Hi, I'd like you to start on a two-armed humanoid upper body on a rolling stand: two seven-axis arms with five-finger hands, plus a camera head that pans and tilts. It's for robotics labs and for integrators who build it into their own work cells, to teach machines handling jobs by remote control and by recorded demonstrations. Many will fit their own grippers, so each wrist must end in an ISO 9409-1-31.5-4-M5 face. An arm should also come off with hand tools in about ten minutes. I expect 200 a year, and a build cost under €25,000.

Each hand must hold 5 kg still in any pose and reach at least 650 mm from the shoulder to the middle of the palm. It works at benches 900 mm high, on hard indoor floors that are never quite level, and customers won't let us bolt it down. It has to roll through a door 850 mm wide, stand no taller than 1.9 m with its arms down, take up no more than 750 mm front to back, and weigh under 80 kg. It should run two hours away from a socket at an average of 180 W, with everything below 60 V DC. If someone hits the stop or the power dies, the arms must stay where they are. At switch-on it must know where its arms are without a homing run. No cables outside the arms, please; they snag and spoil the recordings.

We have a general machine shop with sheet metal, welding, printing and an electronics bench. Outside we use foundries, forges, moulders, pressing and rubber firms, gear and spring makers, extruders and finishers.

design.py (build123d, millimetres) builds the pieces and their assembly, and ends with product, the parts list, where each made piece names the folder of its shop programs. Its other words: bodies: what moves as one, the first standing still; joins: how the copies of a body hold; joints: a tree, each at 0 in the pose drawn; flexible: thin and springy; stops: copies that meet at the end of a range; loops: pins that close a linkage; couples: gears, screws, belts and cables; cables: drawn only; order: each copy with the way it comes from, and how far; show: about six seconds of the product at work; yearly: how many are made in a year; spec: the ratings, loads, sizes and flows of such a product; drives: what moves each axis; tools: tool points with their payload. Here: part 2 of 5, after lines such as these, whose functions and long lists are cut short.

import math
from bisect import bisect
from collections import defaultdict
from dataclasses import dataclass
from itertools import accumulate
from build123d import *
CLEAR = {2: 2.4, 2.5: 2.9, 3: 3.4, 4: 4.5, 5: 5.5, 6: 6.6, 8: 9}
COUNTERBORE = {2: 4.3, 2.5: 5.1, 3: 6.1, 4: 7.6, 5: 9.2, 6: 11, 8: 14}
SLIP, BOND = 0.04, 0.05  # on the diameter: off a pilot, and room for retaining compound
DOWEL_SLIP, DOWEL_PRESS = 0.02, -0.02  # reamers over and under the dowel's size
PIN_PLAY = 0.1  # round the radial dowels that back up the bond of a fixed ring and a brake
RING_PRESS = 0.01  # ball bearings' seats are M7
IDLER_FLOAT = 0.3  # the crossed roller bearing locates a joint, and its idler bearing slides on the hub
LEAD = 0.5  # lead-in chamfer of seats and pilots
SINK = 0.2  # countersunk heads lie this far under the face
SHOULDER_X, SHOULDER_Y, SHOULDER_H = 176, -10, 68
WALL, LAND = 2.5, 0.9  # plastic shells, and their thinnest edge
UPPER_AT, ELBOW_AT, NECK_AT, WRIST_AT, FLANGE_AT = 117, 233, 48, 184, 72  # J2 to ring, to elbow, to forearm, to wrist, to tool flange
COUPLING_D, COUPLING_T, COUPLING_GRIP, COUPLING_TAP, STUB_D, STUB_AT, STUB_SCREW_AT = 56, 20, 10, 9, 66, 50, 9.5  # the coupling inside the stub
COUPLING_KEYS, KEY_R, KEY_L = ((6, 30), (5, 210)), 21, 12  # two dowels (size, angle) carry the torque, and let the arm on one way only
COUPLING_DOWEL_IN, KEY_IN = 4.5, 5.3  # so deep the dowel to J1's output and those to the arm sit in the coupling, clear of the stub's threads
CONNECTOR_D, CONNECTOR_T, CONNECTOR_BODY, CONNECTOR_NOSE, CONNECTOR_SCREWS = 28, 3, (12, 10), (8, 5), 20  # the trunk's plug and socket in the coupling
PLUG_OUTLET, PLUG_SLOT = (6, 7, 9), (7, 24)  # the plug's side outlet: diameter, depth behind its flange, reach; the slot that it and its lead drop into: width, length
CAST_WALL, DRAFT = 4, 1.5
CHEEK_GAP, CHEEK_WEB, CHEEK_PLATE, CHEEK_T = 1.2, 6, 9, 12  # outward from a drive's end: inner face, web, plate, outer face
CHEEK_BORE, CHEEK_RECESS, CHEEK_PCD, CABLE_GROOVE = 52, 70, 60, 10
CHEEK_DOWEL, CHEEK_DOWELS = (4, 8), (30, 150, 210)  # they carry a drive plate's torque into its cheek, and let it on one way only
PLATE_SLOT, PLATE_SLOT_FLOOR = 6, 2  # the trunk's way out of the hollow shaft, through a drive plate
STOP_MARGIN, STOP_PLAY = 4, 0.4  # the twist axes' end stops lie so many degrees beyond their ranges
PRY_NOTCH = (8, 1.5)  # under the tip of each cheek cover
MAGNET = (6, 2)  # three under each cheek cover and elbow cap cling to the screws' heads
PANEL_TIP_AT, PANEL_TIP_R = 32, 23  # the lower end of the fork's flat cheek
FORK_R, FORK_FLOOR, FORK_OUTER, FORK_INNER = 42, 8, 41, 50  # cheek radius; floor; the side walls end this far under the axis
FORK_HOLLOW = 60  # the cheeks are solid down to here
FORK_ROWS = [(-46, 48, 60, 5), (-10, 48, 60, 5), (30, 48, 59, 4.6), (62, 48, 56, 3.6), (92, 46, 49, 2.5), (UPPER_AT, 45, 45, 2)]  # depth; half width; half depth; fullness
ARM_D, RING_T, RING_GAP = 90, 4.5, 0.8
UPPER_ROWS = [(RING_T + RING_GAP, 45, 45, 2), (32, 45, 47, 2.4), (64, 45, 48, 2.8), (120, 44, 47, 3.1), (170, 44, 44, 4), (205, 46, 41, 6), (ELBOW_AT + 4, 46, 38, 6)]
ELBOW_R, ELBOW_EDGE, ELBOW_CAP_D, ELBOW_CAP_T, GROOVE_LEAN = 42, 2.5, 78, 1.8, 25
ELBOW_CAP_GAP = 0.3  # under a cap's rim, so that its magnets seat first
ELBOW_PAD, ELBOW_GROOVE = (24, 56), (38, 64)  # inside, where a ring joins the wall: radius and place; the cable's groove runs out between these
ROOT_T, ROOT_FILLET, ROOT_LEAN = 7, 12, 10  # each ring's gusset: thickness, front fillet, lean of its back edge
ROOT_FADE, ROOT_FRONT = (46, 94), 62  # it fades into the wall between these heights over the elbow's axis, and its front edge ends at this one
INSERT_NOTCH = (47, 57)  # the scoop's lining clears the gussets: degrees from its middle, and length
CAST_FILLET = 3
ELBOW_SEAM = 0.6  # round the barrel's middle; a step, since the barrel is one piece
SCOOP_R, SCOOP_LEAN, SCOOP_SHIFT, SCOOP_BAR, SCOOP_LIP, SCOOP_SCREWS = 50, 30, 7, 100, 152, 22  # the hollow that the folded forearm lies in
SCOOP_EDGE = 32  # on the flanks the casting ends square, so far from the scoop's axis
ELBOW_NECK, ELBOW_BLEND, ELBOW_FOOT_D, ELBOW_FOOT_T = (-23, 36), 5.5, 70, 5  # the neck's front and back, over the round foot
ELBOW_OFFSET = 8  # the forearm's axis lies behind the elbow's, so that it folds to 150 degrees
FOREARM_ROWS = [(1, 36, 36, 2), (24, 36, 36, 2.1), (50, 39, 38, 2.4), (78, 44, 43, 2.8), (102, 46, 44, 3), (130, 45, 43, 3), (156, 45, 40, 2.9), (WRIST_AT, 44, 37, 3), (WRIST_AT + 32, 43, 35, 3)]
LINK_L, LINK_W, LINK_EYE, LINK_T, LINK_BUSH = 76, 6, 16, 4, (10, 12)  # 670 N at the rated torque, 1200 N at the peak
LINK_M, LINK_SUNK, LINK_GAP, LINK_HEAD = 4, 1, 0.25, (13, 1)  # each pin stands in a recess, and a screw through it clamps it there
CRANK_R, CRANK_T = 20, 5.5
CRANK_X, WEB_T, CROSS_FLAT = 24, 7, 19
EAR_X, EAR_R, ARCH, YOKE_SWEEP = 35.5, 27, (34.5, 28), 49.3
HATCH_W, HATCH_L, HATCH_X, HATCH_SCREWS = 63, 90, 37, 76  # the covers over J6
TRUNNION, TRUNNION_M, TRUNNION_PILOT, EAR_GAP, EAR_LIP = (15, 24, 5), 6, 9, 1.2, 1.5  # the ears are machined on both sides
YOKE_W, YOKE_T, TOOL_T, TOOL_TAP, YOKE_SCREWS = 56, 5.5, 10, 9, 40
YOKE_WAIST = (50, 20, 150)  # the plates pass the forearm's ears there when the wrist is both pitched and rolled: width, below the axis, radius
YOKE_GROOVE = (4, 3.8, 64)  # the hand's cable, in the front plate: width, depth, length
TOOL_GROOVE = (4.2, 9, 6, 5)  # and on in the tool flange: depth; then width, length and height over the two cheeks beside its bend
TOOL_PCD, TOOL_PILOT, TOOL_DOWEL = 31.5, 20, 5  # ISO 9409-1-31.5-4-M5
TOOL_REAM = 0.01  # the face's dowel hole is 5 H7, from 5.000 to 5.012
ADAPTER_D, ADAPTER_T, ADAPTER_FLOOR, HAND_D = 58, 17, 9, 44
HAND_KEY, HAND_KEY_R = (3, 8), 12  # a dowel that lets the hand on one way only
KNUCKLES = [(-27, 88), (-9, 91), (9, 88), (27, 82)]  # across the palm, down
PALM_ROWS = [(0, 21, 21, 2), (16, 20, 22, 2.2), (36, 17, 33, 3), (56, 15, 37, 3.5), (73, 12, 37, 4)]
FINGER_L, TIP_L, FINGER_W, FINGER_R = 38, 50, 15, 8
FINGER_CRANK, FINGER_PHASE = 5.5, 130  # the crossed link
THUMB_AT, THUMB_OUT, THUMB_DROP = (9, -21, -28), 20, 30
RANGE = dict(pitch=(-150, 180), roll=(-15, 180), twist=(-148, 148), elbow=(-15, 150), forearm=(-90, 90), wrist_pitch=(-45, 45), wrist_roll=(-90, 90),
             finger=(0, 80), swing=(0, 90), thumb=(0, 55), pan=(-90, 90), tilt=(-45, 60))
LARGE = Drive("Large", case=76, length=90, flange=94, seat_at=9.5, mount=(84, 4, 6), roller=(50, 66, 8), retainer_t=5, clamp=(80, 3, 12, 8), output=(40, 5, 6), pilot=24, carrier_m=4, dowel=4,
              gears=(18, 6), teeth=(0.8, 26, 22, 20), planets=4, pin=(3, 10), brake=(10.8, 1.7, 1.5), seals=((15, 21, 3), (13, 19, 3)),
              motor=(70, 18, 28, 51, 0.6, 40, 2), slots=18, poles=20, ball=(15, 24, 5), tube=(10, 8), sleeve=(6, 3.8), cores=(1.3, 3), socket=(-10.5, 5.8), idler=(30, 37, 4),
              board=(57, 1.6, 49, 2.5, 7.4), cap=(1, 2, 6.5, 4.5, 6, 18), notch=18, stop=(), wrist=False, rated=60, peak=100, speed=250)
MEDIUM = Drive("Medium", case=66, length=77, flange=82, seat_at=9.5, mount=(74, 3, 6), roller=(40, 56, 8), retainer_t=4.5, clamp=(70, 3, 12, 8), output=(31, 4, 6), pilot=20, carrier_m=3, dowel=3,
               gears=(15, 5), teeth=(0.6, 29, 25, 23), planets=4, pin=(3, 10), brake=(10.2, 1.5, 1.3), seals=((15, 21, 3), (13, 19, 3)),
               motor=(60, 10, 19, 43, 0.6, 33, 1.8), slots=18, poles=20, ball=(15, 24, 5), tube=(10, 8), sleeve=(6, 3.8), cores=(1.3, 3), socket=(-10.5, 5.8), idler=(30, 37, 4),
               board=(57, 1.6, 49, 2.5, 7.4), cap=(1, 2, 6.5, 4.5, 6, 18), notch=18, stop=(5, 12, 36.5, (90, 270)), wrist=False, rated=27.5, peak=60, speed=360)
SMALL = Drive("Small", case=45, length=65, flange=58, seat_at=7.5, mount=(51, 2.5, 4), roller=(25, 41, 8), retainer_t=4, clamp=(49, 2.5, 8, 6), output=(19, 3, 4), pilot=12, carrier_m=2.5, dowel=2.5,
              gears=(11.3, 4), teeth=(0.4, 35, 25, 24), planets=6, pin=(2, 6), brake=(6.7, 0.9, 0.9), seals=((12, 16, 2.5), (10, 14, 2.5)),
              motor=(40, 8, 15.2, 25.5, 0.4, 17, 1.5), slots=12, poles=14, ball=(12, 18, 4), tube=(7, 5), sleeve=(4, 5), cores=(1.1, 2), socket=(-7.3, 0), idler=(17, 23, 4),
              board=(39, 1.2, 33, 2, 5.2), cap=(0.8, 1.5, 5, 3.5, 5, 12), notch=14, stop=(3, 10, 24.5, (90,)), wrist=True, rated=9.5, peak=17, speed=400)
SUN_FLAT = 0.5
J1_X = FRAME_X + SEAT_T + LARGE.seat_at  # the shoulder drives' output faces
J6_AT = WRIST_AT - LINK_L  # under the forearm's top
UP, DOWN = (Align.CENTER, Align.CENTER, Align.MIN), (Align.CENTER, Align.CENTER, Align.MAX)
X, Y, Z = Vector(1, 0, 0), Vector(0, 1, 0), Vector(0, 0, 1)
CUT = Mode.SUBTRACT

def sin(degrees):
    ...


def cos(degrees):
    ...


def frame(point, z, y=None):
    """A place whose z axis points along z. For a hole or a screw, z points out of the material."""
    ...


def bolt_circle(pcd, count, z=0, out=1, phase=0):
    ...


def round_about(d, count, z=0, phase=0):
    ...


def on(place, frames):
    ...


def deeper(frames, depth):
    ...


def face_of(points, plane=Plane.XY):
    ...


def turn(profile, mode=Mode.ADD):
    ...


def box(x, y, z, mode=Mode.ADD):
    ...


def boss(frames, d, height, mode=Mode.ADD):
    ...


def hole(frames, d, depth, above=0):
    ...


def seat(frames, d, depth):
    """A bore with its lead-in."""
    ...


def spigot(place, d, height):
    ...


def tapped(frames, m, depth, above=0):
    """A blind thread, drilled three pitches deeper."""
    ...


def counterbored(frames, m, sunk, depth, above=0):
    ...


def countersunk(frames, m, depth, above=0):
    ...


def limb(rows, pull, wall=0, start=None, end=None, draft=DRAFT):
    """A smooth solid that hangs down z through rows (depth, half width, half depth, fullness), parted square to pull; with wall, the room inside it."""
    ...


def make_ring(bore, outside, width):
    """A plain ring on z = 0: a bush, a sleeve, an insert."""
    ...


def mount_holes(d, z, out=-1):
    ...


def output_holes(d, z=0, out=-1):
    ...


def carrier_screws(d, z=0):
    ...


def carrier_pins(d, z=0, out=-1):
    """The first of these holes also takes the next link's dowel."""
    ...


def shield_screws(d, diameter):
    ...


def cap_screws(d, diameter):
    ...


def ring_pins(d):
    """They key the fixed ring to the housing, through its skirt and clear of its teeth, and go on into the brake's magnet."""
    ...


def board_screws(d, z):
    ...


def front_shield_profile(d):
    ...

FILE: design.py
def make_front_shield(d):
    """Keeps the reducer's grease from the brake: its rim is bonded tight in the fixed ring's skirt, and its hub holds a seal. Its bearing slides in the seat, against the wave washer."""
    with BuildPart() as shield:
        turn(front_shield_profile(d))
    return shield.part


def make_wave_washer(d):
    """Three waves, at its working height; free, it is twice as high."""
    sheet, outer = 0.2 if d.wrist else 0.25, d.ball[1] / 2 - 0.2
    wave = (d.wave_t - sheet) / 2
    rims = [Edge.make_spline([(r * cos(t), r * sin(t), wave + wave * cos(3 * t)) for t in range(0, 360, 10)], periodic=True) for r in (0.86 * outer, outer)]
    with BuildPart() as washer:
        extrude(Face.make_surface_from_curves(*rims), amount=sheet, dir=Z)
    return washer.part


def rear_shield_profile(d, stock=0):
    """In the two larger sizes its hub reaches into the rotor's bore."""
    hub, r, recess, end, cup_at = d.ball_hub / 2, d.shield_d / 2, d.recess_d / 2, d.rear_end + stock, d.rotor_end + 1
    cup = [(hub, d.rear_at)] if d.wrist else [(hub, cup_at), (recess + 2, cup_at), (recess + 2, d.rear_at)]
    return [(d.ball_seat / 2, d.rear_ball_at, 0.3), (hub, d.rear_ball_at), *cup, (r, d.rear_at, 0.3), (r, end), (recess, end),
            (recess, d.magnet_at + d.lip), (d.ball[1] / 2 - 1, d.magnet_at + d.lip), (d.ball[1] / 2 - 1, d.magnet_at), (d.ball_seat / 2, d.magnet_at)]


def make_rear_shield(d):
    with BuildPart() as shield:
        turn(rear_shield_profile(d))
        boss(board_screws(d, d.rear_end), d.boss_d, d.pad_t)  # the board lies on these, and not on its heat pad
        tapped(shield_screws(d, d.shield_d), d.shield_m, d.shield_tap)
        hole(board_screws(d, d.board_at), d.board[3], d.board_at - d.rear_at)
        with BuildSketch(Plane.XY.offset(d.rear_at)):  # the motor's lead passes with its plug on, end first
            with Locations((0, -d.lead_r)):
                SlotOverall(d.lead_slot, d.lead_d)
        extrude(amount=d.rear_end - d.rear_at, mode=CUT)
    return shield.part


def shaft_profile(d):
    start, bore, journal, body = d.plate_end - d.seals[1][2], d.tube[0] / 2 + 0.5, d.ball[0] / 2, (d.motor[5] - BOND) / 2
    nose, sun, disc = d.seals[1][0] / 2 - SLIP, (d.sun_seat - BOND) / 2, (d.disc_seat[0] - BOND) / 2
    shoulder, collar, body_end = d.front_ball_at + d.ball[2], d.rotor_at - 1, d.rear_ball_at - 2 * d.play
    return [(bore, start), (nose, start, 0.4), (nose, d.plate_end + 1), (sun, d.plate_end + 1, 0.3), (sun, d.shield_at - 0.5), (journal, d.shield_at - 0.5, 0.3), (journal, shoulder),
            (journal + 1, shoulder), (journal + 1, shoulder + d.play), (disc, shoulder + d.play), (disc, collar), (d.collar_d / 2, collar), (d.collar_d / 2, d.rotor_at),
            (body, d.rotor_at), (body, body_end, 0.3), (journal + 1, body_end), (journal + 1, d.rear_ball_at), (journal, d.rear_ball_at), (journal, d.magnet_at + 2, 0.3), (bore, d.magnet_at + 2)]


def make_rotor_shaft(d):
    """Hard anodised, for the two seals that run on it."""
    with BuildPart() as shaft:
        turn(shaft_profile(d))
        box((-9, 9), (d.sun_seat / 2 - SUN_FLAT - BOND / 2, 9), (d.gear_at, d.shield_at - 0.5), CUT)  # drives the sun
        for side in (-1, 1):
            box((-9, 9), (side * (d.disc_seat[1] - BOND) / 2, side * d.disc_seat[0]), (d.shield_at, d.rotor_at - 1), CUT)  # drives the brake's disc
    return shaft.part


def cap_profile(d):
    r, rim, low, shoulder = d.shield_d / 2, d.cap_d / 2 - SLIP, d.length - d.cap[2], d.length - d.cap[1]
    bore, seat_floor = (d.idler[1] - RING_PRESS) / 2, d.length - d.idler[2]
    return [(d.idler[1] / 2 - 1, low), (r, low, 0.3), (r, shoulder), (rim, shoulder), (rim, d.length, 0.3), (bore, d.length, 0.3), (bore, seat_floor), (d.idler[1] / 2 - 1, seat_floor)]


def make_end_cap(d):
    """A lid whose rim sits on a shoulder in the housing, with three lugs for its screws and the idler bearing's seat in its hub. Its window leaves the trunk's plug and latch open to a finger."""
    _, _, high, thick, wide, window = d.cap
    hub = d.idler[1] / 2 + 1.2
    with BuildPart() as cap:
        turn(cap_profile(d))
        with BuildSketch(Plane.XY.offset(d.length - high)):
            Circle(d.case / 2)
            Circle(hub, mode=CUT)
            with PolarLocations(d.shield_d / 2, 3, 60):
                Rectangle(2 * thick, wide, mode=CUT)
        extrude(amount=high - d.lid_t, mode=CUT)
        hole([Pos(0, 0, d.length - d.idler[2] - 0.8)], 2 * hub + 1, high)
        hole(cap_screws(d, d.shield_d), d.board[3], thick)
        with BuildSketch(Plane.XY.offset(d.length)):
            with Locations((0, hub + 0.5)):
                RectangleRounded(window, d.case / 2, 3.5, align=(Align.CENTER, Align.MIN))
        extrude(amount=-high, mode=CUT)
    return cap.part


def make_driver_board(d):
    with BuildPart() as board:
        Cylinder(d.board[0] / 2, d.board[1], align=UP)
        Hole(d.board_bore / 2)
        hole(board_screws(d, d.board[1]), d.board[3] + 0.2, d.board[1])
        hole([Pos(0, -d.lead_r, d.board[1])], d.lead_d, d.board[1])  # the motor's leads
        box((-d.lead_d / 2, d.lead_d / 2), (-d.case, -d.lead_r), (0, d.board[1]), CUT)
    return board.part


def make_heat_pad(d):
    with BuildPart() as pad:
        Cylinder(d.board[0] / 2, d.pad_t, align=UP)
        Hole(d.recess_d / 2)
        hole(board_screws(d, d.pad_t), d.boss_d + 0.4, d.pad_t)
        box((-d.lead_slot / 2, d.lead_slot / 2), (-d.case, 0), (0, d.pad_t), CUT)
    return pad.part


def roller_track(d):
    return (d.roller[0] + d.roller[1]) / 4 - 0.5, 2.1, d.roller[2] / 2


def make_roller_outer(d):
    p, h, c = roller_track(d)
    with BuildPart() as ring:
        turn([(p + 0.25, 0), (d.roller[1] / 2, 0, 0.4), (d.roller[1] / 2, 2 * c, 0.4), (p + 0.25, 2 * c), (p + 0.25, c + h), (p + 0.25 + h, c), (p + 0.25, c - h)])
    return ring.part


def make_roller_inner(d):
    p, h, c = roller_track(d)
    with BuildPart() as ring:
        turn([(d.roller[0] / 2, 0, 0.4), (p - 0.25, 0), (p - 0.25, c - h), (p, c - h), (p + h, c), (p, c + h), (p - 0.25, c + h), (p - 0.25, 2 * c), (d.roller[0] / 2, 2 * c, 0.4)])
    return ring.part


# The reducer is a Wolfrom set: the sun drives stepped planets on a free carrier, which roll in the fixed ring and turn the output ring.
def make_ring_gear(d):
    """Its teeth have a whole rim behind them; the pins' holes are in a plain skirt."""
    r, inner, skirt = (d.ring_d - BOND) / 2, d.teeth[0] * d.rings[0] / 2, d.skirt_bore / 2
    with BuildPart() as ring:
        turn([(inner, d.ring_at), (r, d.ring_at), (r, d.skirt_end), (skirt, d.skirt_end, 0.3), (skirt, d.shield_at), (inner, d.shield_at)])
        hole(ring_pins(d), d.pin[0] + PIN_PLAY, d.pin[1])
    return ring.part


def output_ring_threads(d):
    return [(carrier_screws(d, d.gear_at), d.carrier_m, d.gears[1])] + [(output_holes(d, d.gear_at), d.output[1], d.gears[1])] * d.wrist


def make_output_ring(d):
    """A cup with teeth in its rim, pinned and screwed to the output flange. Its hub passes the housing's shoulder, and holds the seal on the nose of the rotor's shaft."""
    seal, hub, r, inner, end = d.seals[1][1] / 2, d.hub_d / 2, d.ring_d / 2 - 0.8, d.teeth[0] * d.rings[1] / 2, d.rows_at[0] + d.row + 0.1
    neck_end, lip_at = d.gear_at + d.shoulder[1] + d.play, d.plate_end - d.seal_lip
    with BuildPart() as ring:
        turn([(seal, d.gear_at, 0.3), (hub, d.gear_at), (hub, neck_end), (r, neck_end), (r, end), (inner, end), (inner, d.plate_end), (seal - 0.7, d.plate_end), (seal - 0.7, lip_at), (seal, lip_at)])
        boss(carrier_pins(d, d.gear_at), d.dowel, 5)
        for screw_row in output_ring_threads(d):
            hole(*screw_row)
    return ring.part


def make_carrier(d):
    module, sun, fixed, output = d.teeth
    pcd, pin = module * (sun + fixed), module * output / 2
    with BuildPart() as carrier:
        for z in (d.plate_end + 0.4, d.shield_at - 1):
            turn([(module * sun / 2 + 1, z), (pcd / 2 + pin, z), (pcd / 2 + pin, z + 0.8), (module * sun / 2 + 1, z + 0.8)])
        boss(bolt_circle(pcd, d.planets, d.plate_end + 0.8), pin, d.shield_at - d.plate_end - 1.4)
        for z, teeth in zip(d.rows_at, (output, fixed)):
            boss(bolt_circle(pcd, d.planets, z), module * teeth - 0.3, d.row)
    return carrier.part


def make_sun(d):
    start, end, pitch, root = d.plate_end + 0.4, d.shield_at - 0.5, d.teeth[0] * d.teeth[1] / 2, d.teeth[0] * (d.teeth[1] - 2.5) / 2
    with BuildPart() as sun:
        turn([(d.sun_seat / 2, start), (root, start, 0.3), (root, d.rows_at[1]), (pitch, d.rows_at[1]), (pitch, end, 0.3), (d.sun_seat / 2, end, 0.3)])
        box((-3, 3), (d.sun_seat / 2 - SUN_FLAT, d.sun_seat / 2 + 0.1), (start + 0.3, end - 0.3))
    return sun.part


def make_stator(d):
    outside, stack, _, bore = d.motor[:4]
    with BuildPart() as stator:
        Cylinder(outside / 2, stack, align=UP)
        Hole(bore / 2)
        with PolarLocations(bore / 2, d.slots):
            Box(2.4, 1.2, stack, align=UP, mode=CUT)
    return stator.part


def make_windings(d):
    outside, stack, length, bore = d.motor[:4]
    tall, outer, inner = (length - stack) / 2, outside / 2 - d.motor[6], bore / 2 + 1.3
    with BuildPart() as windings:
        for foot, top in ((0, -tall), (stack, stack + tall)):
            turn([(inner, foot), (outer, foot), (outer, top, 0.3 * tall), (inner, top, 0.3 * tall)])
    return windings.part


def make_rotor(d):
    outer, bore = d.motor[3] / 2 - d.motor[4], d.motor[5] / 2
    with BuildPart() as rotor:
        Cylinder(outer, d.rotor_end - d.rotor_at, align=UP)
        Hole(bore)
        with PolarLocations(outer, d.poles):
            Box((outer - bore) * 1.1, 0.5, d.rotor_end - d.rotor_at, align=UP, mode=CUT)
    return rotor.part


# Springs clamp the disc between armature and end plate: 95, 45 and 16 N on two faces at radii of 23, 19 and 11 give 1.5, 0.6 and 0.12 N m, or 86, 40 and 14 N m at the joint.
# Across its gap of 0.2 the armature needs some 280, 250 and 200 ampere-turns; the coils, of 100 ohm, give 460, 410 and 360 for 0.1 s, and then hold at a third of the voltage (a quarter in the wrist)
def make_brake_magnet(d):
    """Coil, springs, armature and end plate, round the front shield's hub; the end plate reaches under the windings."""
    inner, outer, rim, collar = (d.ball_hub + BOND) / 2, (d.skirt_bore - BOND) / 2, d.disc_d / 2 + d.play, d.collar_d / 2 + d.play
    plate_at, end = d.disc_at + d.brake[1], d.brake_at + sum(d.brake)
    with BuildPart() as magnet:
        turn([(inner, d.brake_at, 0.3), (outer, d.brake_at, 0.3), (outer, d.disc_at, 0.3), (rim + 1, d.disc_at), (rim + 1, end, 0.3), (collar, end),
              (collar, plate_at), (rim, plate_at), (rim, d.disc_at), (inner, d.disc_at)])
        hole(ring_pins(d), d.pin[0] + PIN_PLAY, d.pin[1] + 0.4)
    return magnet.part


def make_brake_disc(d):
    """The disc, lined on both faces, floats on two flats of the rotor's shaft"""
    with BuildPart() as disc:
        with BuildSketch(Plane.XY.offset(d.disc_at + 0.05)):
            Circle(d.disc_seat[0] / 2)
            Rectangle(d.disc_d, d.disc_seat[1], mode=Mode.INTERSECT)
        bore = extrude(amount=d.brake[1] - 0.1, mode=Mode.PRIVATE)
        boss([Pos(0, 0, d.disc_at + 0.05)], d.disc_d, d.brake[1] - 0.1)
        add(bore, mode=CUT)
    return disc.part


def make_motor_magnet(d):
    """Two poles give the rotor's angle. The steel hub lines the magnet's bore, and screens the motor's sensor from the output's ring."""
    with BuildPart() as ring:
        z, r, lining = d.magnet_at, (d.ball[0] + BOND) / 2, d.output_magnet_d / 2 + d.magnet_gap
        turn([(r, z), (r + 1, z), (r + 1, z + d.lip + 0.3), (d.magnet_d / 2, z + d.lip + 0.3), (d.magnet_d / 2, d.magnet_end), (lining, d.magnet_end), (lining, z + 2.1), (r, z + 2.1)])
    return ring.part


def make_output_magnet(d):
    """Its poles stand differently after each turn of the rotor, so the two rings together give the joint's absolute angle."""
    return make_ring(d.tube[0] + BOND, d.output_magnet_d, 1.6)


def drive_seat(place, d, depth):
    """The bore and the tapped holes that take a module; place is the face under its flange."""
    seat([place], d.case, depth)
    tapped(on(place, mount_holes(d, 0, 1)), d.mount[1], 2.25 * d.mount[1])


def output_pilot(place, d, deep=5):
    """The pilot and the dowel hole of a link on a module's output; place points at the module."""
    spigot(place, d.pilot, d.pilot_deep - 0.2)
    hole(on(place, carrier_pins(d, 0, 1)[:1]), d.dowel + DOWEL_PRESS, deep)


def stop_depth(d):
    return d.stop[1] - d.seat_at + 0.7


def stop_groove(place, d, span):
    """The arc in a link's face that the module's stop pin runs in; place points at the module."""
    start, end = 90 + span[0] - STOP_MARGIN, 90 + span[1] + STOP_MARGIN
    with BuildPart() as groove:
        with BuildSketch(Plane(place)):
            with BuildLine(mode=Mode.PRIVATE) as run:
                CenterArc((0, 0), d.stop[2], start, end - start)
            SlotArc(run.wire(), d.stop[0] + STOP_PLAY)
        extrude(amount=-stop_depth(d))
    return groove.part


# ================================================================ shoulder
SOCKET_AT = COUPLING_T - 2 * CONNECTOR_T  # the floor of the coupling's recess


def coupling_profile():
    r, pilot, bore = (COUPLING_D - SLIP) / 2, (LARGE.pilot - SLIP) / 2, CONNECTOR_BODY[0] / 2
    return [(bore, 0.2 - LARGE.pilot_deep), (pilot, 0.2 - LARGE.pilot_deep, LEAD), (pilot, 0), (r, 0, LEAD), (r, COUPLING_T, 1), (CONNECTOR_D / 2, COUPLING_T, LEAD),
            (CONNECTOR_D / 2, SOCKET_AT), (bore, SOCKET_AT, LEAD)]


def stub_screws(diameter):
    return round_about(diameter, 6, STUB_SCREW_AT, 30)


def coupling_keys(out):
    return [(size, bolt_circle(2 * KEY_R, 1, COUPLING_T, out, angle)) for size, angle in COUPLING_KEYS]


def connector_screws(z, out):
    return bolt_circle(CONNECTOR_SCREWS, 2, z, out, 90)


def make_limb_coupling():
    """Stays on the torso's drive."""
    with BuildPart() as coupling:
        turn(coupling_profile())
        counterbored(output_holes(LARGE, COUPLING_T, 1), LARGE.output[1], COUPLING_T - COUPLING_GRIP, COUPLING_T)
        tapped(stub_screws(COUPLING_D - SLIP), 5, COUPLING_TAP)
        hole(carrier_pins(LARGE)[:1], LARGE.dowel + DOWEL_PRESS, COUPLING_DOWEL_IN + 0.5)
        for size, mouth in coupling_keys(1):
            hole(mouth, size + DOWEL_PRESS, KEY_IN)
        tapped(connector_screws(SOCKET_AT, 1), 2.5, 6.5)
    return coupling.part


def connector_half():
    """z = 0 is the back of the flange."""
    with BuildPart() as half:
        r, body = CONNECTOR_D / 2 - 0.2, CONNECTOR_BODY[0] / 2 - 0.1
        turn([(0, -CONNECTOR_BODY[1]), (body, -CONNECTOR_BODY[1], LEAD), (body, 0), (r, 0), (r, CONNECTOR_T - 0.2, 0.3), (0, CONNECTOR_T - 0.2)])
        countersunk(connector_screws(CONNECTOR_T - 0.2, 1), 2.5, CONNECTOR_T)
    return half.part


def make_limb_socket():
    """Its leads leave straight back, into J1's hollow shaft."""
    with BuildPart() as socket:
        add(connector_half())
        seat([Pos(0, 0, CONNECTOR_T - 0.2)], CONNECTOR_NOSE[0] + 0.2, CONNECTOR_NOSE[1])
    return socket.part


def make_limb_plug():
    """It mates as the arm slides home, once the dowels have found their holes."""
    with BuildPart() as plug:
        add(connector_half())
        boss([frame((0, 0, -PLUG_OUTLET[1]), X)], PLUG_OUTLET[0] - 0.4, PLUG_OUTLET[2])
        spigot(Pos(0, 0, CONNECTOR_T - 0.2), *CONNECTOR_NOSE)
    return plug.part


STUB = frame((SHOULDER_X - J1_X, 0, 0), -X, Z)  # the coupling's place in the shoulder housing
J2_CASE = frame((0, -LARGE.half, 0), Y, X)
STUB_FLOOR = SHOULDER_X - J1_X - COUPLING_T
STUB_WAY = STUB_FLOOR - PLUG_OUTLET[1]  # the cable's hole, from the barrel's axis
PLUG_POCKET = 12  # deep, beside a module's notch


def make_shoulder_housing():
    """The barrel round the J2 module, with a stub toward +x."""
    front, back = LARGE.seat_at - LARGE.half, LARGE.half
    with BuildPart() as housing:
        with BuildSketch(Plane.XZ.offset(-front)):
            Circle(LARGE.flange / 2)
            r, reach = LARGE.flange / 2, math.hypot(STUB_AT + 2, STUB_D / 2)
            touch = math.degrees(math.atan2(STUB_D / 2, STUB_AT + 2) + math.acos(r / reach))
            Polygon((r * cos(touch), -r * sin(touch)), (STUB_AT + 2, -STUB_D / 2), (STUB_AT + 2, STUB_D / 2), (r * cos(touch), r * sin(touch)), align=None)
        extrude(amount=front - back)
        mouth = STUB * frame((0, 0, 1.5), -Z)
        boss(deeper([mouth], SHOULDER_X - J1_X - 1.5 - STUB_AT), STUB_D, SHOULDER_X - J1_X - 1.5 - STUB_AT)
        drive_seat(frame((0, front, 0), -Y, X), LARGE, back - front)
        seat([mouth], COUPLING_D, COUPLING_T - 1.5)
        countersunk(on(STUB, stub_screws(STUB_D)), 5, 5.5)
        for size, place in coupling_keys(-1):
            hole(on(STUB, place), size + DOWEL_SLIP, KEY_L - KEY_IN + 1)
        hole([STUB * frame((0, 0, COUPLING_T), -Z)], CONNECTOR_BODY[0] + 0.5, CONNECTOR_BODY[1] + 1)
        tapped(on(STUB, connector_screws(COUPLING_T, -1)), 2.5, 6.5)
        with BuildSketch(Plane.YZ.offset(STUB_FLOOR)):
            with Locations((PLUG_SLOT[1] / 2, 0)):
                SlotOverall(PLUG_SLOT[1], PLUG_SLOT[0])
        extrude(amount=-CONNECTOR_BODY[1] - 1, mode=CUT)
        hole([frame((STUB_WAY, back, 0), Y)], PLUG_OUTLET[0], back - PLUG_SLOT[1] / 2)
        with BuildSketch(Plane.XZ.offset(-back)):
            with Locations((STUB_WAY - 6, 0)):
                SlotCenterToCenter(12, 8)
        extrude(amount=20, mode=CUT)
        with BuildSketch(Plane.XZ.offset(-back)):
            with Locations((STUB_WAY - 6, 0)):
                RectangleRounded(21, LARGE.notch, 3.5)
        extrude(amount=PLUG_POCKET, mode=CUT)
    return housing.part


def cheek_screws(z):
    return bolt_circle(CHEEK_PCD, 6, z)


def cheek_dowels(z):
    return [bolt_circle(CHEEK_PCD, 1, z, 1, angle)[0] for angle in CHEEK_DOWELS]


def cover_magnets():
    return [f * Rot(180, 0, 0) for f in cheek_screws(CHEEK_PLATE - SINK)[::2]]


def hull(big, small, apart):
    """Two circles and their tangents; the small one lies along y."""
    touch = math.degrees(math.asin((big - small) / apart))
    half = [(big * cos(touch), big * sin(touch)), (small * cos(touch), apart + small * sin(touch))]
    with BuildSketch() as outline:
        Circle(big)
        with Locations((0, apart)):
            Circle(small)
        Polygon(*half, *[(-x, y) for x, y in half[::-1]], align=None)
    return outline.sketch


def cheek_seat(place, driven=True):
    """place is a module's end, pointing outward."""
    hole([place * Pos(0, 0, CHEEK_WEB)], CHEEK_RECESS, 0, 10)
    seat([place * Pos(0, 0, CHEEK_WEB)], CHEEK_BORE, CHEEK_WEB)
    hole(on(place, cheek_screws(CHEEK_WEB)), 3, CHEEK_WEB)
    if driven:
        hole(on(place, cheek_dowels(CHEEK_WEB)), CHEEK_DOWEL[0] + DOWEL_PRESS, CHEEK_WEB)


def cheek_grooves(places, deep_to, ends_at):
    """The cable's way from a drive plate along the cheek's inner face, toward y of each place."""
    outline = [(CHEEK_BORE / 2 - 5, -4), (ends_at, -4), (deep_to, CHEEK_WEB - 0.6), (CHEEK_RECESS / 2 + 1.5, CHEEK_WEB - 0.6),
               (CHEEK_RECESS / 2 + 0.5, CHEEK_WEB + 0.4), (CHEEK_BORE / 2 - 5, CHEEK_WEB + 0.4)]
    with BuildPart() as grooves:
        for place in places:
            extrude(place * face_of(outline, Plane.YZ), CABLE_GROOVE / 2, both=True)
    return grooves.part


def plate_rim(z):
    return [((CHEEK_BORE - SLIP) / 2, z, LEAD), ((CHEEK_BORE - SLIP) / 2, CHEEK_WEB), (CHEEK_RECESS / 2 - 0.5, CHEEK_WEB), (CHEEK_RECESS / 2 - 0.5, CHEEK_PLATE, 0.3)]


def drive_plate_profile(d):
    pilot = (d.pilot - SLIP) / 2
    return [(6, 0.2 - d.pilot_deep), (pilot, 0.2 - d.pilot_deep, LEAD), (pilot, 0), *plate_rim(0), (6, CHEEK_PLATE, LEAD)]


def plate_dowel(d, z, out):
    return bolt_circle(d.output[0], 1, z, out, 270)


def make_drive_plate(d):
    """Joins a module's output to a cheek, and leads the trunk from the hollow shaft into the cheek's groove."""
    with BuildPart() as plate:
        turn(drive_plate_profile(d))
        counterbored(output_holes(d, CHEEK_PLATE, 1), d.output[1], d.output[1] + 0.2, CHEEK_PLATE)
        hole(plate_dowel(d, CHEEK_PLATE, 1), d.dowel + DOWEL_PRESS, CHEEK_PLATE)
        countersunk(cheek_screws(CHEEK_PLATE), 3, CHEEK_PLATE - CHEEK_WEB)
        hole(cheek_dowels(CHEEK_PLATE), CHEEK_DOWEL[0] + DOWEL_SLIP, CHEEK_PLATE - CHEEK_WEB)
        box((-PLATE_SLOT / 2, PLATE_SLOT / 2), (0, CHEEK_RECESS), (PLATE_SLOT_FLOOR, CHEEK_PLATE), CUT)
    return plate.part


def idler_profile():
    bore, width = LARGE.idler[0] / 2, LARGE.idler[2]
    return [(bore - 2, -width, LEAD), (bore, -width, 0.3), (bore, IDLER_FLOAT), (bore + 1, IDLER_FLOAT), (bore + 1, 0.7), *plate_rim(0.7), (bore - 2, CHEEK_PLATE, LEAD)]


def make_idler_hub():
    """Carries the other cheek on the module's idler bearing."""
    with BuildPart() as hub:
        turn(idler_profile())
        countersunk(cheek_screws(CHEEK_PLATE), 3, CHEEK_PLATE - CHEEK_WEB)
    return hub.part


def make_cheek_cover():
    with BuildPart() as cover:
        extrude(Pos(0, 0, CHEEK_PLATE) * hull(CHEEK_RECESS / 2 + 0.2, PANEL_TIP_R - 0.3, PANEL_TIP_AT), CHEEK_T - CHEEK_PLATE)
        hole(cover_magnets(), MAGNET[0] + 0.2, MAGNET[1])
        (wide, deep), tip = PRY_NOTCH, PANEL_TIP_AT + PANEL_TIP_R
        box((-wide / 2, wide / 2), (tip - deep - 0.3, tip), (CHEEK_PLATE, CHEEK_T), CUT)
        box((-wide / 2, wide / 2), (tip - 3 * deep, tip), (CHEEK_PLATE, CHEEK_PLATE + deep), CUT)
    return cover.part


FORK_CHEEKS = [frame((0, s * LARGE.half, 0), Y * s, -Z) for s in (-1, 1)]
FORK_FOOT = frame((0, 0, -UPPER_AT), -Z, Y)


def fork_skin():
    """The outside of the shoulder fork, parted at y = 0, before the barrel's slot."""
    with BuildPart() as skin:
        add(limb(FORK_ROWS, Y))
        with BuildSketch(Plane.XZ) as parting:
            Circle(FORK_R + 3)
            Polygon((-FORK_R - 3, 0), (-FORK_R - 15, -70), (-FORK_R - 15, -UPPER_AT - 9), (FORK_R + 15, -UPPER_AT - 9), (FORK_R + 15, -70), (FORK_R + 3, 0), align=None)
        halves = [Solid.extrude_taper(parting.sketch.face(), Y * side * (LARGE.half + CHEEK_T), 4) for side in (-1, 1)]
        add(halves[0] + halves[1], mode=Mode.INTERSECT)
    return skin.part


def fork_room():
    """What the core forms: the hollow, the slot in which the barrel turns, and the cable's grooves. The arm's outer side is -x."""
    slot = LARGE.half + CHEEK_GAP
    with BuildPart() as room:
        with BuildSketch(Plane.XZ):
            Circle(LARGE.flange / 2 + 2)
            Polygon((-62, 56), (-62, -FORK_OUTER), (0, -FORK_OUTER), (0, -FORK_INNER), (62, -FORK_INNER), (62, 56), align=None)
        extrude(amount=slot, both=True)
        hollow = limb(FORK_ROWS, Y, CAST_WALL, 30, UPPER_AT - FORK_FLOOR)
        add(hollow & (Solid.make_box(120, 2 * slot, 120, Plane((-60, -slot, -130))) + Solid.make_box(120, 120, 70, Plane((-60, -60, -70 - FORK_HOLLOW)))))
        add(cheek_grooves(FORK_CHEEKS, FORK_HOLLOW + 5, FORK_HOLLOW + 5))
    return room.part


def make_shoulder_fork():
    with BuildPart() as fork:
        add(fork_skin())
        add(fork_room(), mode=CUT)
        for place in FORK_CHEEKS:
            cheek_seat(place)
            extrude(place * Pos(0, 0, CHEEK_PLATE - 0.2) * hull(CHEEK_RECESS / 2 + 0.5, PANEL_TIP_R, PANEL_TIP_AT), 10, mode=CUT)
        output_pilot(FORK_FOOT, MEDIUM)
        add(stop_groove(FORK_FOOT, MEDIUM, RANGE["twist"]), mode=CUT)
        countersunk(on(FORK_FOOT, output_holes(MEDIUM, -FORK_FLOOR)), MEDIUM.output[1], FORK_FLOOR)
        hole([FORK_FOOT * Pos(0, 0, MEDIUM.pilot_deep)], 12, FORK_FLOOR + 3)
    return fork.part


# ================================================================ upper arm and elbow
def ring_profile():
    return [((MEDIUM.flange + 0.1) / 2, 0, 0.3), (ARM_D / 2, 0, 0.3), (ARM_D / 2, RING_T, 0.3), ((MEDIUM.flange + 0.1) / 2, RING_T, 0.3)]


def make_red_ring():
    with BuildPart() as ring:
        turn(ring_profile())
    return ring.part


ELBOW_CHEEKS = [frame((s * MEDIUM.half, 0, -ELBOW_AT), X * s, (0, sin(GROOVE_LEAN), cos(GROOVE_LEAN))) for s in (-1, 1)]
ELBOW_T = CHEEK_T + 0.5 - ELBOW_CAP_T  # the elbow rings' outer faces
J3_CASE = frame((0, 0, 0), -Z, -Y)  # its socket faces the scoop
SCOOP = frame((0, -SCOOP_SHIFT, -ELBOW_AT), (0, -sin(SCOOP_LEAN), cos(SCOOP_LEAN)), (0, cos(SCOOP_LEAN), sin(SCOOP_LEAN)))
INSERT_SCREWS = [SCOOP * frame((SCOOP_R * sin(t), SCOOP_R * cos(t), SCOOP_BAR), (-sin(t), -cos(t), 0)) * Pos(0, 0, -0.1) for t in (-SCOOP_SCREWS, SCOOP_SCREWS)]


def scoop(radius, start=-60, end=260):
    return Solid.make_cylinder(radius, end - start, Plane(SCOOP * Pos(0, 0, start) * Rot(0, 0, -90)))

def scoop_edge(play=0):
    """Cuts the casting's edge square where the scoop leaves the flanks."""
    return SCOOP * Solid.make_box(120, 12 - play, 160, Plane((-60, SCOOP_EDGE - 12, 0)))


def elbow_slot(play=0):
    """The room of the elbow's barrel and foot."""
    with BuildPart() as slot:
        with BuildSketch(Plane.YZ):
            with Locations((0, -ELBOW_AT)):
                Circle(MEDIUM.flange / 2 + 2 + play)
                with Locations((0, -14)):
                    Rectangle(124, 80)
        extrude(amount=MEDIUM.half + CHEEK_GAP, both=True)
        fillet(slot.edges().filter_by(Axis.X), CAST_FILLET + 1)
        fillet([e for end in slot.faces().filter_by(Axis.X) for e in end.edges()], CAST_FILLET)
    return slot.part


def root_outline():
    """A ring with its gusset, on the ring's inner face. The front edge follows the scoop's, and the back edge is a tangent."""
    r, edge = ELBOW_R + 0.2, SCOOP_EDGE - 0.6
    front = [((edge - h * sin(SCOOP_LEAN)) / cos(SCOOP_LEAN) - SCOOP_SHIFT, h) for h in (ROOT_FRONT, 20)]
    back = [((r - h * sin(ROOT_LEAN)) / cos(ROOT_LEAN), h) for h in (r * sin(ROOT_LEAN), ROOT_FADE[1])]
    with BuildSketch() as outline:
        Circle(r)
        Polygon(*back, *front, align=None)
        fillet([v for v in outline.vertices() if r / 2 < v.Y < r], ROOT_FILLET)
    return Plane.YZ.offset(MEDIUM.half + CHEEK_GAP) * Pos(0, -ELBOW_AT) * outline.sketch


def elbow_roots():
    """The gussets that carry the elbow's torque from the rings into the walls."""
    outer, (full, high) = MEDIUM.half + CHEEK_GAP + ROOT_T, (h - ELBOW_AT for h in ROOT_FADE)
    with BuildPart() as roots:
        extrude(root_outline(), ROOT_T, taper=4)
        extrude(face_of([(outer, full), (outer, high), (outer - ROOT_T + 1, high)], Plane.XZ), 2 * ELBOW_R, both=True, mode=CUT)
        mirror(about=Plane.YZ)
    return roots.part


def elbow_rings():
    with BuildPart() as rings:
        for place in ELBOW_CHEEKS:
            with Locations(place * Pos(0, 0, CHEEK_GAP)):
                Cone(ELBOW_R + 0.3, ELBOW_R - 0.3, ELBOW_T - CHEEK_GAP, align=UP)
        fillet(rings.edges().filter_by(GeomType.CIRCLE).group_by(SortBy.RADIUS)[0], ELBOW_EDGE)
    return rings.part


def upper_arm_room():
    """What the core forms besides the scoop: the hollow, less the bar that the insert is screwed to, the lip over it, and a pad at each ring's root."""
    with BuildPart() as room:
        add(limb(UPPER_ROWS, X, CAST_WALL, MEDIUM.seat_at + 11, ELBOW_AT - 18))
        add(scoop(SCOOP_R + WALL + 7, SCOOP_BAR - 5, SCOOP_BAR + 5), mode=CUT)
        add(scoop(SCOOP_R + WALL + 3, SCOOP_LIP), mode=CUT)
        for place in ELBOW_CHEEKS:
            extrude(place * Pos(0, 0, CHEEK_GAP) * hull(ELBOW_R - 1, *ELBOW_PAD), 12, mode=CUT)
    return room.part


def make_upper_arm():
    with BuildPart() as arm:
        add(limb(UPPER_ROWS, X))
        add(upper_arm_room(), mode=CUT)
        add(scoop(SCOOP_R + WALL) + scoop_edge(), mode=CUT)
        add(elbow_slot(), mode=CUT)
        add([elbow_roots(), elbow_rings()])
        add(cheek_grooves(ELBOW_CHEEKS[:1], *ELBOW_GROOVE), mode=CUT)
        for place, driven in zip(ELBOW_CHEEKS, (True, False)):
            cheek_seat(place, driven)
        hole([Pos(0, 0, -MEDIUM.seat_at)], MEDIUM.flange + 0.4, 0, 8)
        drive_seat(Pos(0, 0, -MEDIUM.seat_at), MEDIUM, 12)
        hole(deeper(INSERT_SCREWS, WALL), 2.5, 7.5, 0.5)
    return arm.part


def make_arm_insert():
    """The dark lining of the scoop; it also covers the plugs of J3."""
    with BuildPart() as blank:
        add(limb(UPPER_ROWS, X, 0.3))
        add(elbow_slot(), mode=CUT)
        boss([frame((-60, 0, -ELBOW_AT), X)], 2 * ELBOW_R + 3, 120, CUT)
        box((-60, 60), (-60, 60), (-ELBOW_AT - 20, 26 - ELBOW_AT), CUT)
    lining = blank.part & (scoop(SCOOP_R + WALL) - scoop(SCOOP_R))
    layers = [(lining & scoop(SCOOP_R + depth).faces().filter_by(GeomType.CYLINDER)[0]).face() for depth in (LAND, WALL - LAND)]
    trims = [thicken(layer, WALL, both=True) for layer in layers]  # blunt the feather edges
    with BuildPart() as insert:
        add(lining)
        for trim in trims:
            add(trim, mode=Mode.INTERSECT)
        add(blank.part & (scoop_edge(0.3) - scoop(SCOOP_R + WALL / 2)))
        angle, length = INSERT_NOTCH
        for side in (-1, 1):
            extrude(SCOOP * face_of([(0, 0), (side * 70 * sin(angle), 70 * cos(angle)), (side * 70, 0)]), length, dir=Plane(SCOOP).z_dir, mode=CUT)
        countersunk(INSERT_SCREWS, 2.5, WALL + 1, 1)
    return insert.part


def make_elbow_cap():
    with BuildPart() as cap:
        turn([(0, CHEEK_PLATE), (CHEEK_RECESS / 2 - 0.3, CHEEK_PLATE), (CHEEK_RECESS / 2 - 0.3, ELBOW_T + ELBOW_CAP_GAP), (ELBOW_CAP_D / 2, ELBOW_T + ELBOW_CAP_GAP),
              (ELBOW_CAP_D / 2, ELBOW_T + ELBOW_CAP_T, 0.7), (0, ELBOW_T + ELBOW_CAP_T)])
        hole(cover_magnets(), MAGNET[0] + 0.2, MAGNET[1])
    return cap.part


ELBOW_FOOT = frame((0, ELBOW_OFFSET, -NECK_AT), -Z, Y)
ELBOW_WAY = Vector(0, ELBOW_OFFSET, -MEDIUM.case / 2 - 4.5)  # the cable's hole, from the elbow's axis
ELBOW_GRIP = 8.3  # under the heads of the screws into J5
J4_CASE = frame((-MEDIUM.half, 0, 0), X, ELBOW_WAY)


def make_elbow_housing():
    """The barrel round the J4 module, on a foot that J5 turns under."""
    left, right, low = MEDIUM.seat_at - MEDIUM.half, MEDIUM.half, ELBOW_FOOT_T - NECK_AT
    neck, neck_w = sum(ELBOW_NECK) / 2, ELBOW_NECK[1] - ELBOW_NECK[0]
    with BuildPart() as foot:
        boss([Pos(ELBOW_FOOT.position)], ELBOW_FOOT_D, ELBOW_FOOT_T + ELBOW_BLEND)
        with BuildSketch(Plane.YZ):
            for y, side in zip(ELBOW_NECK, (-1, 1)):
                with Locations((y + side * MEDIUM.half, low + MEDIUM.half)):
                    RectangleRounded(MEDIUM.length, MEDIUM.length, ELBOW_BLEND)
        extrude(amount=MEDIUM.length, both=True, mode=CUT)
        box((left, -ELBOW_FOOT_D), (-ELBOW_FOOT_D, ELBOW_FOOT_D), (low, 0), CUT)
    with BuildPart() as housing:
        for start, end, step_in in ((left, 0, 0), (0, right, ELBOW_SEAM)):
            with BuildSketch(Plane.YZ.offset(start)) as side:
                Circle(MEDIUM.flange / 2 - step_in)
                with Locations((neck, low / 2)):
                    Rectangle(neck_w, -low)
                fillet([v for v in side.vertices() if low + 1 < v.Y < -1], ELBOW_BLEND)
            extrude(amount=end - start)
        add(foot.part)
        drive_seat(frame((left, 0, 0), -X, -ELBOW_WAY), MEDIUM, right - left)
        output_pilot(ELBOW_FOOT, SMALL)
        add(stop_groove(ELBOW_FOOT, SMALL, RANGE["forearm"]), mode=CUT)
        heads = on(ELBOW_FOOT, output_holes(SMALL, -ELBOW_GRIP))
        hole(heads, CLEAR[3], ELBOW_GRIP)
        boss(heads, COUNTERBORE[3], MEDIUM.flange, CUT)  # the key reaches the screws through the barrel's top
        hole([ELBOW_FOOT * Pos(0, 0, SMALL.pilot_deep)], 9, NECK_AT - MEDIUM.case / 2 + 8)
        hole([frame(ELBOW_WAY + X * right, X)], 5.5, right)
        with BuildSketch(Plane(frame(ELBOW_WAY + X * right, X, ELBOW_WAY))):
            with Locations((0, -4)):
                SlotCenterToCenter(8, 6.4, rotation=90)
        extrude(amount=-18, mode=CUT)
        with BuildSketch(Plane(frame(ELBOW_WAY + X * right, X, ELBOW_WAY))):
            with Locations((0, -5.5)):
                RectangleRounded(MEDIUM.notch, 16, 3)
        extrude(amount=-PLUG_POCKET, mode=CUT)
    return housing.part


# ================================================================ forearm and wrist
J5_CASE = frame((0, 0, 0), -Z, Y)
J6_CASE = frame((-CRANK_X, 0, -J6_AT), X, Y)
EARS = [frame((s * (EAR_X + EAR_LIP), 0, -WRIST_AT), X * s) for s in (-1, 1)]  # the trunnion bearings' seats
HATCH_LUGS = [frame((HATCH_X, 0, s * HATCH_SCREWS / 2 - J6_AT), X) for s in (-1, 1)]
BOTH_SIDES = [Location(), Rot(0, 0, 180)]


def hatch_outline(play=0):
    with BuildPart() as outline:
        with BuildSketch(Plane.YZ.offset(HATCH_X)):
            with Locations((0, -J6_AT)):
                SlotOverall(HATCH_L - 2 * play, HATCH_W - 2 * play, rotation=90)
        extrude(amount=15)
    return outline.part


def forearm_skin():
    """The forearm's outside, parted at x = 0, with its round ears."""
    with BuildPart() as skin:
        add(limb(FOREARM_ROWS, X))
        with BuildSketch(Plane.YZ) as parting:
            with Locations((0, -WRIST_AT)):
                Circle(EAR_R + 1)
                Polygon((EAR_R + 1, 0), (EAR_R + 3, 28), (56, 62), (56, WRIST_AT + 9), (-56, WRIST_AT + 9), (-56, 62), (-EAR_R - 3, 28), (-EAR_R - 1, 0), align=None)
        halves = [Solid.extrude_taper(parting.sketch.face(), X * side * 52, DRAFT) for side in (-1, 1)]
        add(halves[0] + halves[1], mode=Mode.INTERSECT)
    return skin.part


def forearm_room():
    """What the core forms: the hollow, less the web for J6 and the covers' lugs, and the slot and arch in which the wrist swings."""
    web = SMALL.seat_at - CRANK_X
    with BuildPart() as room:
        add(limb(FOREARM_ROWS, X, CAST_WALL, SMALL.seat_at + 9, WRIST_AT - 24))
        for side in (-1, 1):
            extrude(face_of([(side * y, z - WRIST_AT) for y, z in ((EAR_R - 6, 24), (60, 24), (60, 75))], Plane.YZ), 50, both=True, mode=CUT)
        box((web, web + WEB_T), (-50, 50), (-J6_AT - 30, -J6_AT + 30), CUT)
        box((-EAR_X, EAR_X), (-50, 50), (-WRIST_AT - 40, -WRIST_AT + 8))
        box((-EAR_X, EAR_X), (-25, 25), (-WRIST_AT, -WRIST_AT + 40))
        rim = math.sqrt(YOKE_SWEEP ** 2 - EAR_X ** 2)
        with BuildSketch(Plane.XY.offset(-WRIST_AT)):
            with BuildLine():
                ThreePointArc((-EAR_X, -rim), (0, -YOKE_SWEEP), (EAR_X, -rim))
                Polyline((EAR_X, -rim), (EAR_X, 0), (-EAR_X, 0), (-EAR_X, -rim))
            make_face()
        revolve(axis=Axis((0, 0, -WRIST_AT), X))
        for side in (-1, 1):
            with BuildSketch(Plane.YZ.offset(side * (HATCH_X - 5.5))):
                with Locations(*[(0, s * (HATCH_SCREWS / 2 + 6) - J6_AT) for s in (-1, 1)]):
                    SlotCenterToCenter(12, 9, rotation=90)
            extrude(amount=side * 15, mode=CUT)
        with BuildSketch(Plane.XZ):
            with Locations((0, 8 - WRIST_AT)):
                Ellipse(*ARCH)
        extrude(amount=50, both=True)
    return room.part


def make_forearm():
    with BuildPart() as arm:
        add(forearm_skin())
        add(forearm_room(), mode=CUT)
        hole([Pos(0, 0, -SMALL.seat_at)], SMALL.flange + 0.4, 0, 8)
        drive_seat(Pos(0, 0, -SMALL.seat_at), SMALL, 10)
        web = frame((SMALL.seat_at - CRANK_X, 0, -J6_AT), -X, Z)
        seat([web], SMALL.case, WEB_T)
        hole(on(web, mount_holes(SMALL, 0, 1)), SMALL.mount[1], WEB_T)
        for side in BOTH_SIDES:
            add(side * hatch_outline(), mode=CUT)
            hole([side * frame((HATCH_X, 0, -J6_AT), X)], SMALL.flange + 1, HATCH_X + SMALL.seat_at - CRANK_X)
            hole(on(side, HATCH_LUGS), 2.5, 6)
        hole(EARS, TRUNNION[1] - RING_PRESS, 0, 12)
        hole(EARS, TRUNNION[1] - 2, EAR_LIP + 0.5)
    return arm.part


def make_forearm_cover():
    with BuildPart() as cover:
        add(limb(FOREARM_ROWS, X))
        add(hatch_outline(0.3), mode=Mode.INTERSECT)
        with BuildSketch(Plane.YZ.offset(HATCH_X)):
            with Locations((0, -J6_AT)):
                Circle(SMALL.case / 2 + 0.8)
        extrude(amount=SMALL.length - CRANK_X - HATCH_X + 0.5, mode=CUT)  # room for J6's rear end
        countersunk(deeper(HATCH_LUGS, -6), 2.5, 6, 5)
    return cover.part


CRANK_PIN = frame((0, CRANK_R, CRANK_T), Z)


def pin_seat(place, depth):
    hole([place], LINK_BUSH[0], LINK_SUNK)
    hole([place], LINK_M, depth)


def make_crank():
    """On the output of J6."""
    with BuildPart() as crank:
        extrude(hull(SMALL.hub_d / 2, LINK_EYE / 2, CRANK_R), CRANK_T)
        output_pilot(frame((0, 0, 0), -Z, Y), SMALL, CRANK_T)
        countersunk(output_holes(SMALL, CRANK_T, 1), SMALL.output[1], CRANK_T)
        pin_seat(CRANK_PIN, CRANK_T)
        hole([Pos(0, 0, CRANK_T)], 6.5, CRANK_T + SMALL.pilot_deep)
    return crank.part


def make_wrist_link():
    with BuildPart() as link:
        with BuildSketch() as outline:
            with Locations((0, 0), (LINK_L, 0)):
                Circle(LINK_EYE / 2)
            with Locations((LINK_L / 2, 0)):
                Rectangle(LINK_L, LINK_W)
            fillet([v for v in outline.vertices() if abs(abs(v.Y) - LINK_W / 2) < 0.01], 6)
        extrude(amount=LINK_T)
        hole([Pos(0, 0, LINK_T), Pos(LINK_L, 0, LINK_T)], LINK_BUSH[1], LINK_T)
    return link.part


LINK_PIN_TOP = LINK_T + 2 * LINK_GAP + LINK_HEAD[1]


def link_pin_profile(stock=0):
    bore, r, head, under = CLEAR[LINK_M] / 2, (LINK_BUSH[0] - 0.03) / 2 + stock, LINK_HEAD[0] / 2, LINK_PIN_TOP - LINK_HEAD[1]
    return [(bore, -LINK_SUNK), (r, -LINK_SUNK, 0.2), (r, under), (head, under), (head, LINK_PIN_TOP, 0.2), (bore, LINK_PIN_TOP)]


def make_link_pin():
    """A hollow journal whose head keeps the link on."""
    with BuildPart() as pin:
        turn(link_pin_profile())
        countersunk([Pos(0, 0, LINK_PIN_TOP)], LINK_M, LINK_PIN_TOP)
    return pin.part


J7_CASE = frame((0, -SMALL.half, 0), Y, Z)
CROSS_PIN = frame((-CRANK_X - CRANK_T, CRANK_R, 0), -X)
CROSS_BOSSES = [frame((s * (EAR_X - EAR_GAP), 0, 0), X * s) for s in (-1, 1)]


def make_wrist_cross():
    """The barrel round the J7 module, which rocks between the forearm's ears."""
    front, back, flat, r = SMALL.seat_at - SMALL.half, SMALL.half, CRANK_X + CRANK_T, SMALL.flange / 2
    touch = math.degrees(math.atan2(CROSS_FLAT / 2, flat) + math.acos(r / math.hypot(flat, CROSS_FLAT / 2)))
    with BuildPart() as cross:
        with BuildSketch(Plane.XZ.offset(-front)):
            Circle(r)
            half = [(r * cos(touch), -r * sin(touch)), (flat, -CROSS_FLAT / 2), (flat, CROSS_FLAT / 2), (r * cos(touch), r * sin(touch))]
            Polygon(*half, *[(-x, -z) for x, z in half], align=None)
        extrude(amount=front - back)
        boss(deeper(CROSS_BOSSES, 6), 12, 6)
        drive_seat(frame((0, front, 0), -Y, Z), SMALL, back - front)
        hole(CROSS_BOSSES, TRUNNION_M, EAR_X - 20)
        hole(CROSS_BOSSES, TRUNNION_PILOT, 2.2)
        pin_seat(CROSS_PIN, flat - 20)
        box((-SMALL.notch / 2, SMALL.notch / 2), (back - 9, back), (20, r + 1), CUT)  # way in for the trunk's plug
    return cross.part


TRUNNION_L = EAR_GAP + EAR_LIP + TRUNNION[2] + 1.4


def trunnion_profile():
    """Its collar leaves the bearing's inner ring 0.1 of end play."""
    bore, pilot, r, collar = CLEAR[TRUNNION_M] / 2, (TRUNNION_PILOT - SLIP) / 2, (TRUNNION[0] - 0.01) / 2, TRUNNION_L - 1.3
    return [(bore, -2), (pilot, -2, 0.3), (pilot, 0), (r, 0, LEAD), (r, collar), (r + 1.25, collar), (r + 1.25, TRUNNION_L, 0.3), (bore, TRUNNION_L)]


def make_trunnion():
    """A journal that one screw holds on a boss of the cross."""
    with BuildPart() as trunnion:
        turn(trunnion_profile())
        countersunk([Pos(0, 0, TRUNNION_L)], TRUNNION_M, TRUNNION_L)
    return trunnion.part


YOKE_HOLES = [frame((s * YOKE_SCREWS / 2, TOOL_T / 2 - FLANGE_AT, YOKE_T), Z) for s in (-1, 1)]
YOKE_GAP = 0.6  # between the module's cap and the rear plate


def yoke_plate():
    """z = 0 is the inner face; the hand hangs toward -y."""
    waist, below, r = YOKE_WAIST
    with BuildPart() as plate:
        with BuildSketch():
            Circle(YOKE_W / 2)
            with Locations((0, -FLANGE_AT / 2)):
                Rectangle(YOKE_W, FLANGE_AT)
            with Locations(*[(s * (waist / 2 + r), -below) for s in (-1, 1)]):
                Circle(r, mode=CUT)
        extrude(amount=YOKE_T)
        countersunk(YOKE_HOLES, 4, YOKE_T)
    return plate.part


def make_yoke_front():
    with BuildPart() as plate:
        add(yoke_plate())
        output_pilot(frame((0, 0, 0), -Z, Y), SMALL, 3.7)
        countersunk(output_holes(SMALL, YOKE_T, 1), SMALL.output[1], YOKE_T)
        wide, deep, long = YOKE_GROOVE
        with BuildSketch(Plane.XY.offset(deep)):  # the hand's cable comes out of the hollow shaft
            Circle(SMALL.tube[0] / 2)
            with Locations((0, -long / 2)):
                SlotCenterToCenter(long, wide, rotation=90)
        extrude(amount=-10, mode=CUT)
    return plate.part


def make_yoke_rear():
    inner = frame((0, 0, 0), -Z, Y)
    with BuildPart() as plate:
        add(yoke_plate())
        boss([inner], SMALL.idler[0] + 1.8, YOKE_GAP - IDLER_FLOAT)
        spigot(inner, SMALL.idler[0] + SLIP - 0.01, YOKE_GAP + SMALL.idler[2])
        hole([Pos(0, 0, 3)], SMALL.idler[0] - 4, 10)  # clears the trunk's elbow
    return plate.part


def tool_holes(z, out):
    return bolt_circle(TOOL_PCD, 4, z, out, 45)


def tool_dowel(z, out):
    return [frame((TOOL_PCD / 2, 0, z), Z * out)]


TOOL_SIDES = (-SMALL.half, SMALL.half + YOKE_GAP)
TOOL_EDGES = [frame((s * YOKE_SCREWS / 2, y, TOOL_T / 2), Y * out) for s in (-1, 1) for y, out in zip(TOOL_SIDES, (-1, 1))]


def make_tool_flange():
    """z = 0 is the face to ISO 9409-1-31.5-4-M5."""
    with BuildPart() as flange:
        box((-YOKE_W / 2, YOKE_W / 2), TOOL_SIDES, (0, TOOL_T))
        front, (deep, wide, long, high) = TOOL_SIDES[0], TOOL_GROOVE
        box((-wide / 2, wide / 2), (front, front + long), (TOOL_T - 1, TOOL_T + high))
        box((-YOKE_GROOVE[0] / 2, YOKE_GROOVE[0] / 2), (front - 1, 0), (TOOL_T - deep, TOOL_T + high + 1), CUT)  # the hand's cable
        seat([frame((0, 0, 0), -Z)], TOOL_PILOT, 4)
        hole([Pos(0, 0, TOOL_T)], 14, TOOL_T)
        hole(tool_holes(0, -1), 5, TOOL_T)
        hole(tool_dowel(0, -1), TOOL_DOWEL + TOOL_REAM, TOOL_T)
        tapped(TOOL_EDGES, 4, TOOL_TAP)
    return flange.part


def adapter_profile():
    pilot = (TOOL_PILOT - SLIP) / 2
    return [(7, 3), (pilot, 3, LEAD), (pilot, 0), (ADAPTER_D / 2, 0, LEAD), (ADAPTER_D / 2, -ADAPTER_T, 1.5), (HAND_D / 2, -ADAPTER_T, LEAD), (HAND_D / 2, -ADAPTER_FLOOR), (7, -ADAPTER_FLOOR)]


def hand_screws(diameter, z):
    return round_about(diameter, 4, z)


HAND_KEY_PLACE = frame((0, HAND_KEY_R, -ADAPTER_FLOOR), -Z)


def make_hand_adapter():
    with BuildPart() as adapter:
        turn(adapter_profile())
        counterbored(tool_holes(-ADAPTER_FLOOR, -1), 5, 5.2, ADAPTER_FLOOR)
        hole(tool_dowel(0, 1), TOOL_DOWEL + DOWEL_PRESS, ADAPTER_FLOOR)
        hole([HAND_KEY_PLACE], HAND_KEY[0] + DOWEL_PRESS, HAND_KEY[1] / 2 + 1)
        countersunk(hand_screws(ADAPTER_D, -ADAPTER_FLOOR - 3.5), 2.5, 7.5)
    return adapter.part


# ================================================================ hand, a bought unit; a finger lies along x and curls toward y
def knuckle_places(side):
    return [frame((0, y, -down), (-Z).cross(X * side), X * side) for y, down in KNUCKLES]


def knuckle(way):
    """The tongue that a finger's first bone turns on, reaching toward x (1) or back (-1), with the pins of the bone and of the link."""
    phase = FINGER_PHASE * -way
    with BuildPart() as tongue:
        with BuildSketch(Plane.XY.offset(-3.3)):
            Circle(FINGER_R - 0.5)
            with Locations((way * 6, 0)):
                Rectangle(12, 13)
        extrude(amount=4.2)
        boss([frame((0, 0, -3.3), -Z)], 3, 3.8)
        boss([Pos(FINGER_CRANK * cos(phase), FINGER_CRANK * sin(phase), 0.9)], 2, 2.4)
    return tongue.part


def make_palm(side):
    thumb = Vector(side * THUMB_AT[0], *THUMB_AT[1:])
    with BuildPart() as palm:
        add(limb(PALM_ROWS, X, draft=0))
        boss([Location()], HAND_D - SLIP, ADAPTER_T - ADAPTER_FLOOR)
        for place, (y, down) in zip(knuckle_places(side), KNUCKLES):
            with BuildSketch(Plane.XY.offset(FINGER_R + 1 - down)):
                with Locations((0, y)):
                    RectangleRounded(17, 16, 4)
            extrude(amount=down - 74)
            add(place * knuckle(-1))
        with Locations(thumb):
            Cylinder(11, 22)
            with Locations((0, 0, -11), (0, 0, 11)):
                Sphere(10.9)
        box((side * -1, side * 40), (thumb.Y + 10, -50), (thumb.Z - 9.2, thumb.Z + 9.2), CUT)
        hole([Pos(thumb + Z * 13)], 4.06, 26)
        hole(hand_screws(HAND_D - SLIP, ADAPTER_T - ADAPTER_FLOOR - 3.5), 2.5, 6)
        hole([Pos(0, 0, ADAPTER_T - ADAPTER_FLOOR)], 12, 6)  # its socket
        hole([Pos(0, HAND_KEY_R, ADAPTER_T - ADAPTER_FLOOR)], HAND_KEY[0] + 0.1, HAND_KEY[1] / 2 + 1)
    return palm.part


THUMB_KNUCKLE = Pos(THUMB_OUT, 0, -3) * frame((0, 0, 0), Y, (-sin(THUMB_DROP), 0, -cos(THUMB_DROP)))


def make_thumb_base():
    with BuildPart() as base:
        Cylinder(9, 18)
        Cylinder(2, 25.6)
        box((0, 12.5), (-5, 3), (-5, 8))
        add(THUMB_KNUCKLE * knuckle(-1))
    return base.part


def make_finger_bone():
    with BuildPart() as bone:
        with BuildSketch():
            with Locations((FINGER_L / 2, 0)):
                SlotCenterToCenter(FINGER_L, 2 * FINGER_R)
        extrude(amount=FINGER_W / 2, both=True)
        fillet(bone.edges().filter_by(Plane.XY), 2.5)
        for x in ((-10, 10), (FINGER_L - 10, FINGER_L + 10)):
            box(x, (-10, 10), (-3.5, 3.5), CUT)
        box((0, FINGER_L), (-6.8, 6.8), (1, 3.5), CUT)
        hole([Pos(0, 0, -3), Pos(FINGER_L, 0, -3)], 3.06, 5)
    return bone.part


def make_finger_tip():
    with BuildPart() as tip:
        for x, lift, thick, wide in ((FINGER_R + 1, 0, 14, FINGER_W), (24, 1, 14, FINGER_W - 0.5), (40, 4, 12, 13), (TIP_L - 2.5, 6.5, 8.5, 10), (TIP_L, 7.5, 3.5, 5)):
            with BuildSketch(Plane.YZ.offset(x)):
                with Locations((lift, 0)):
                    RectangleRounded(thick, wide, 0.4 * thick)
        loft(ruled=True)
        add(knuckle(1))
    return tip.part


FINGER_LINK = math.hypot(FINGER_L, 2 * FINGER_CRANK * sin(FINGER_PHASE))


def make_finger_link():
    with BuildPart() as link:
        with BuildSketch(Plane.XY.offset(1.2)):
            with Locations((FINGER_LINK / 2, 0)):
                SlotCenterToCenter(FINGER_LINK, 3.8)
            with Locations((0, 0), (FINGER_LINK, 0)):
                Circle(1.03, mode=CUT)
        extrude(amount=2)
    return link.part
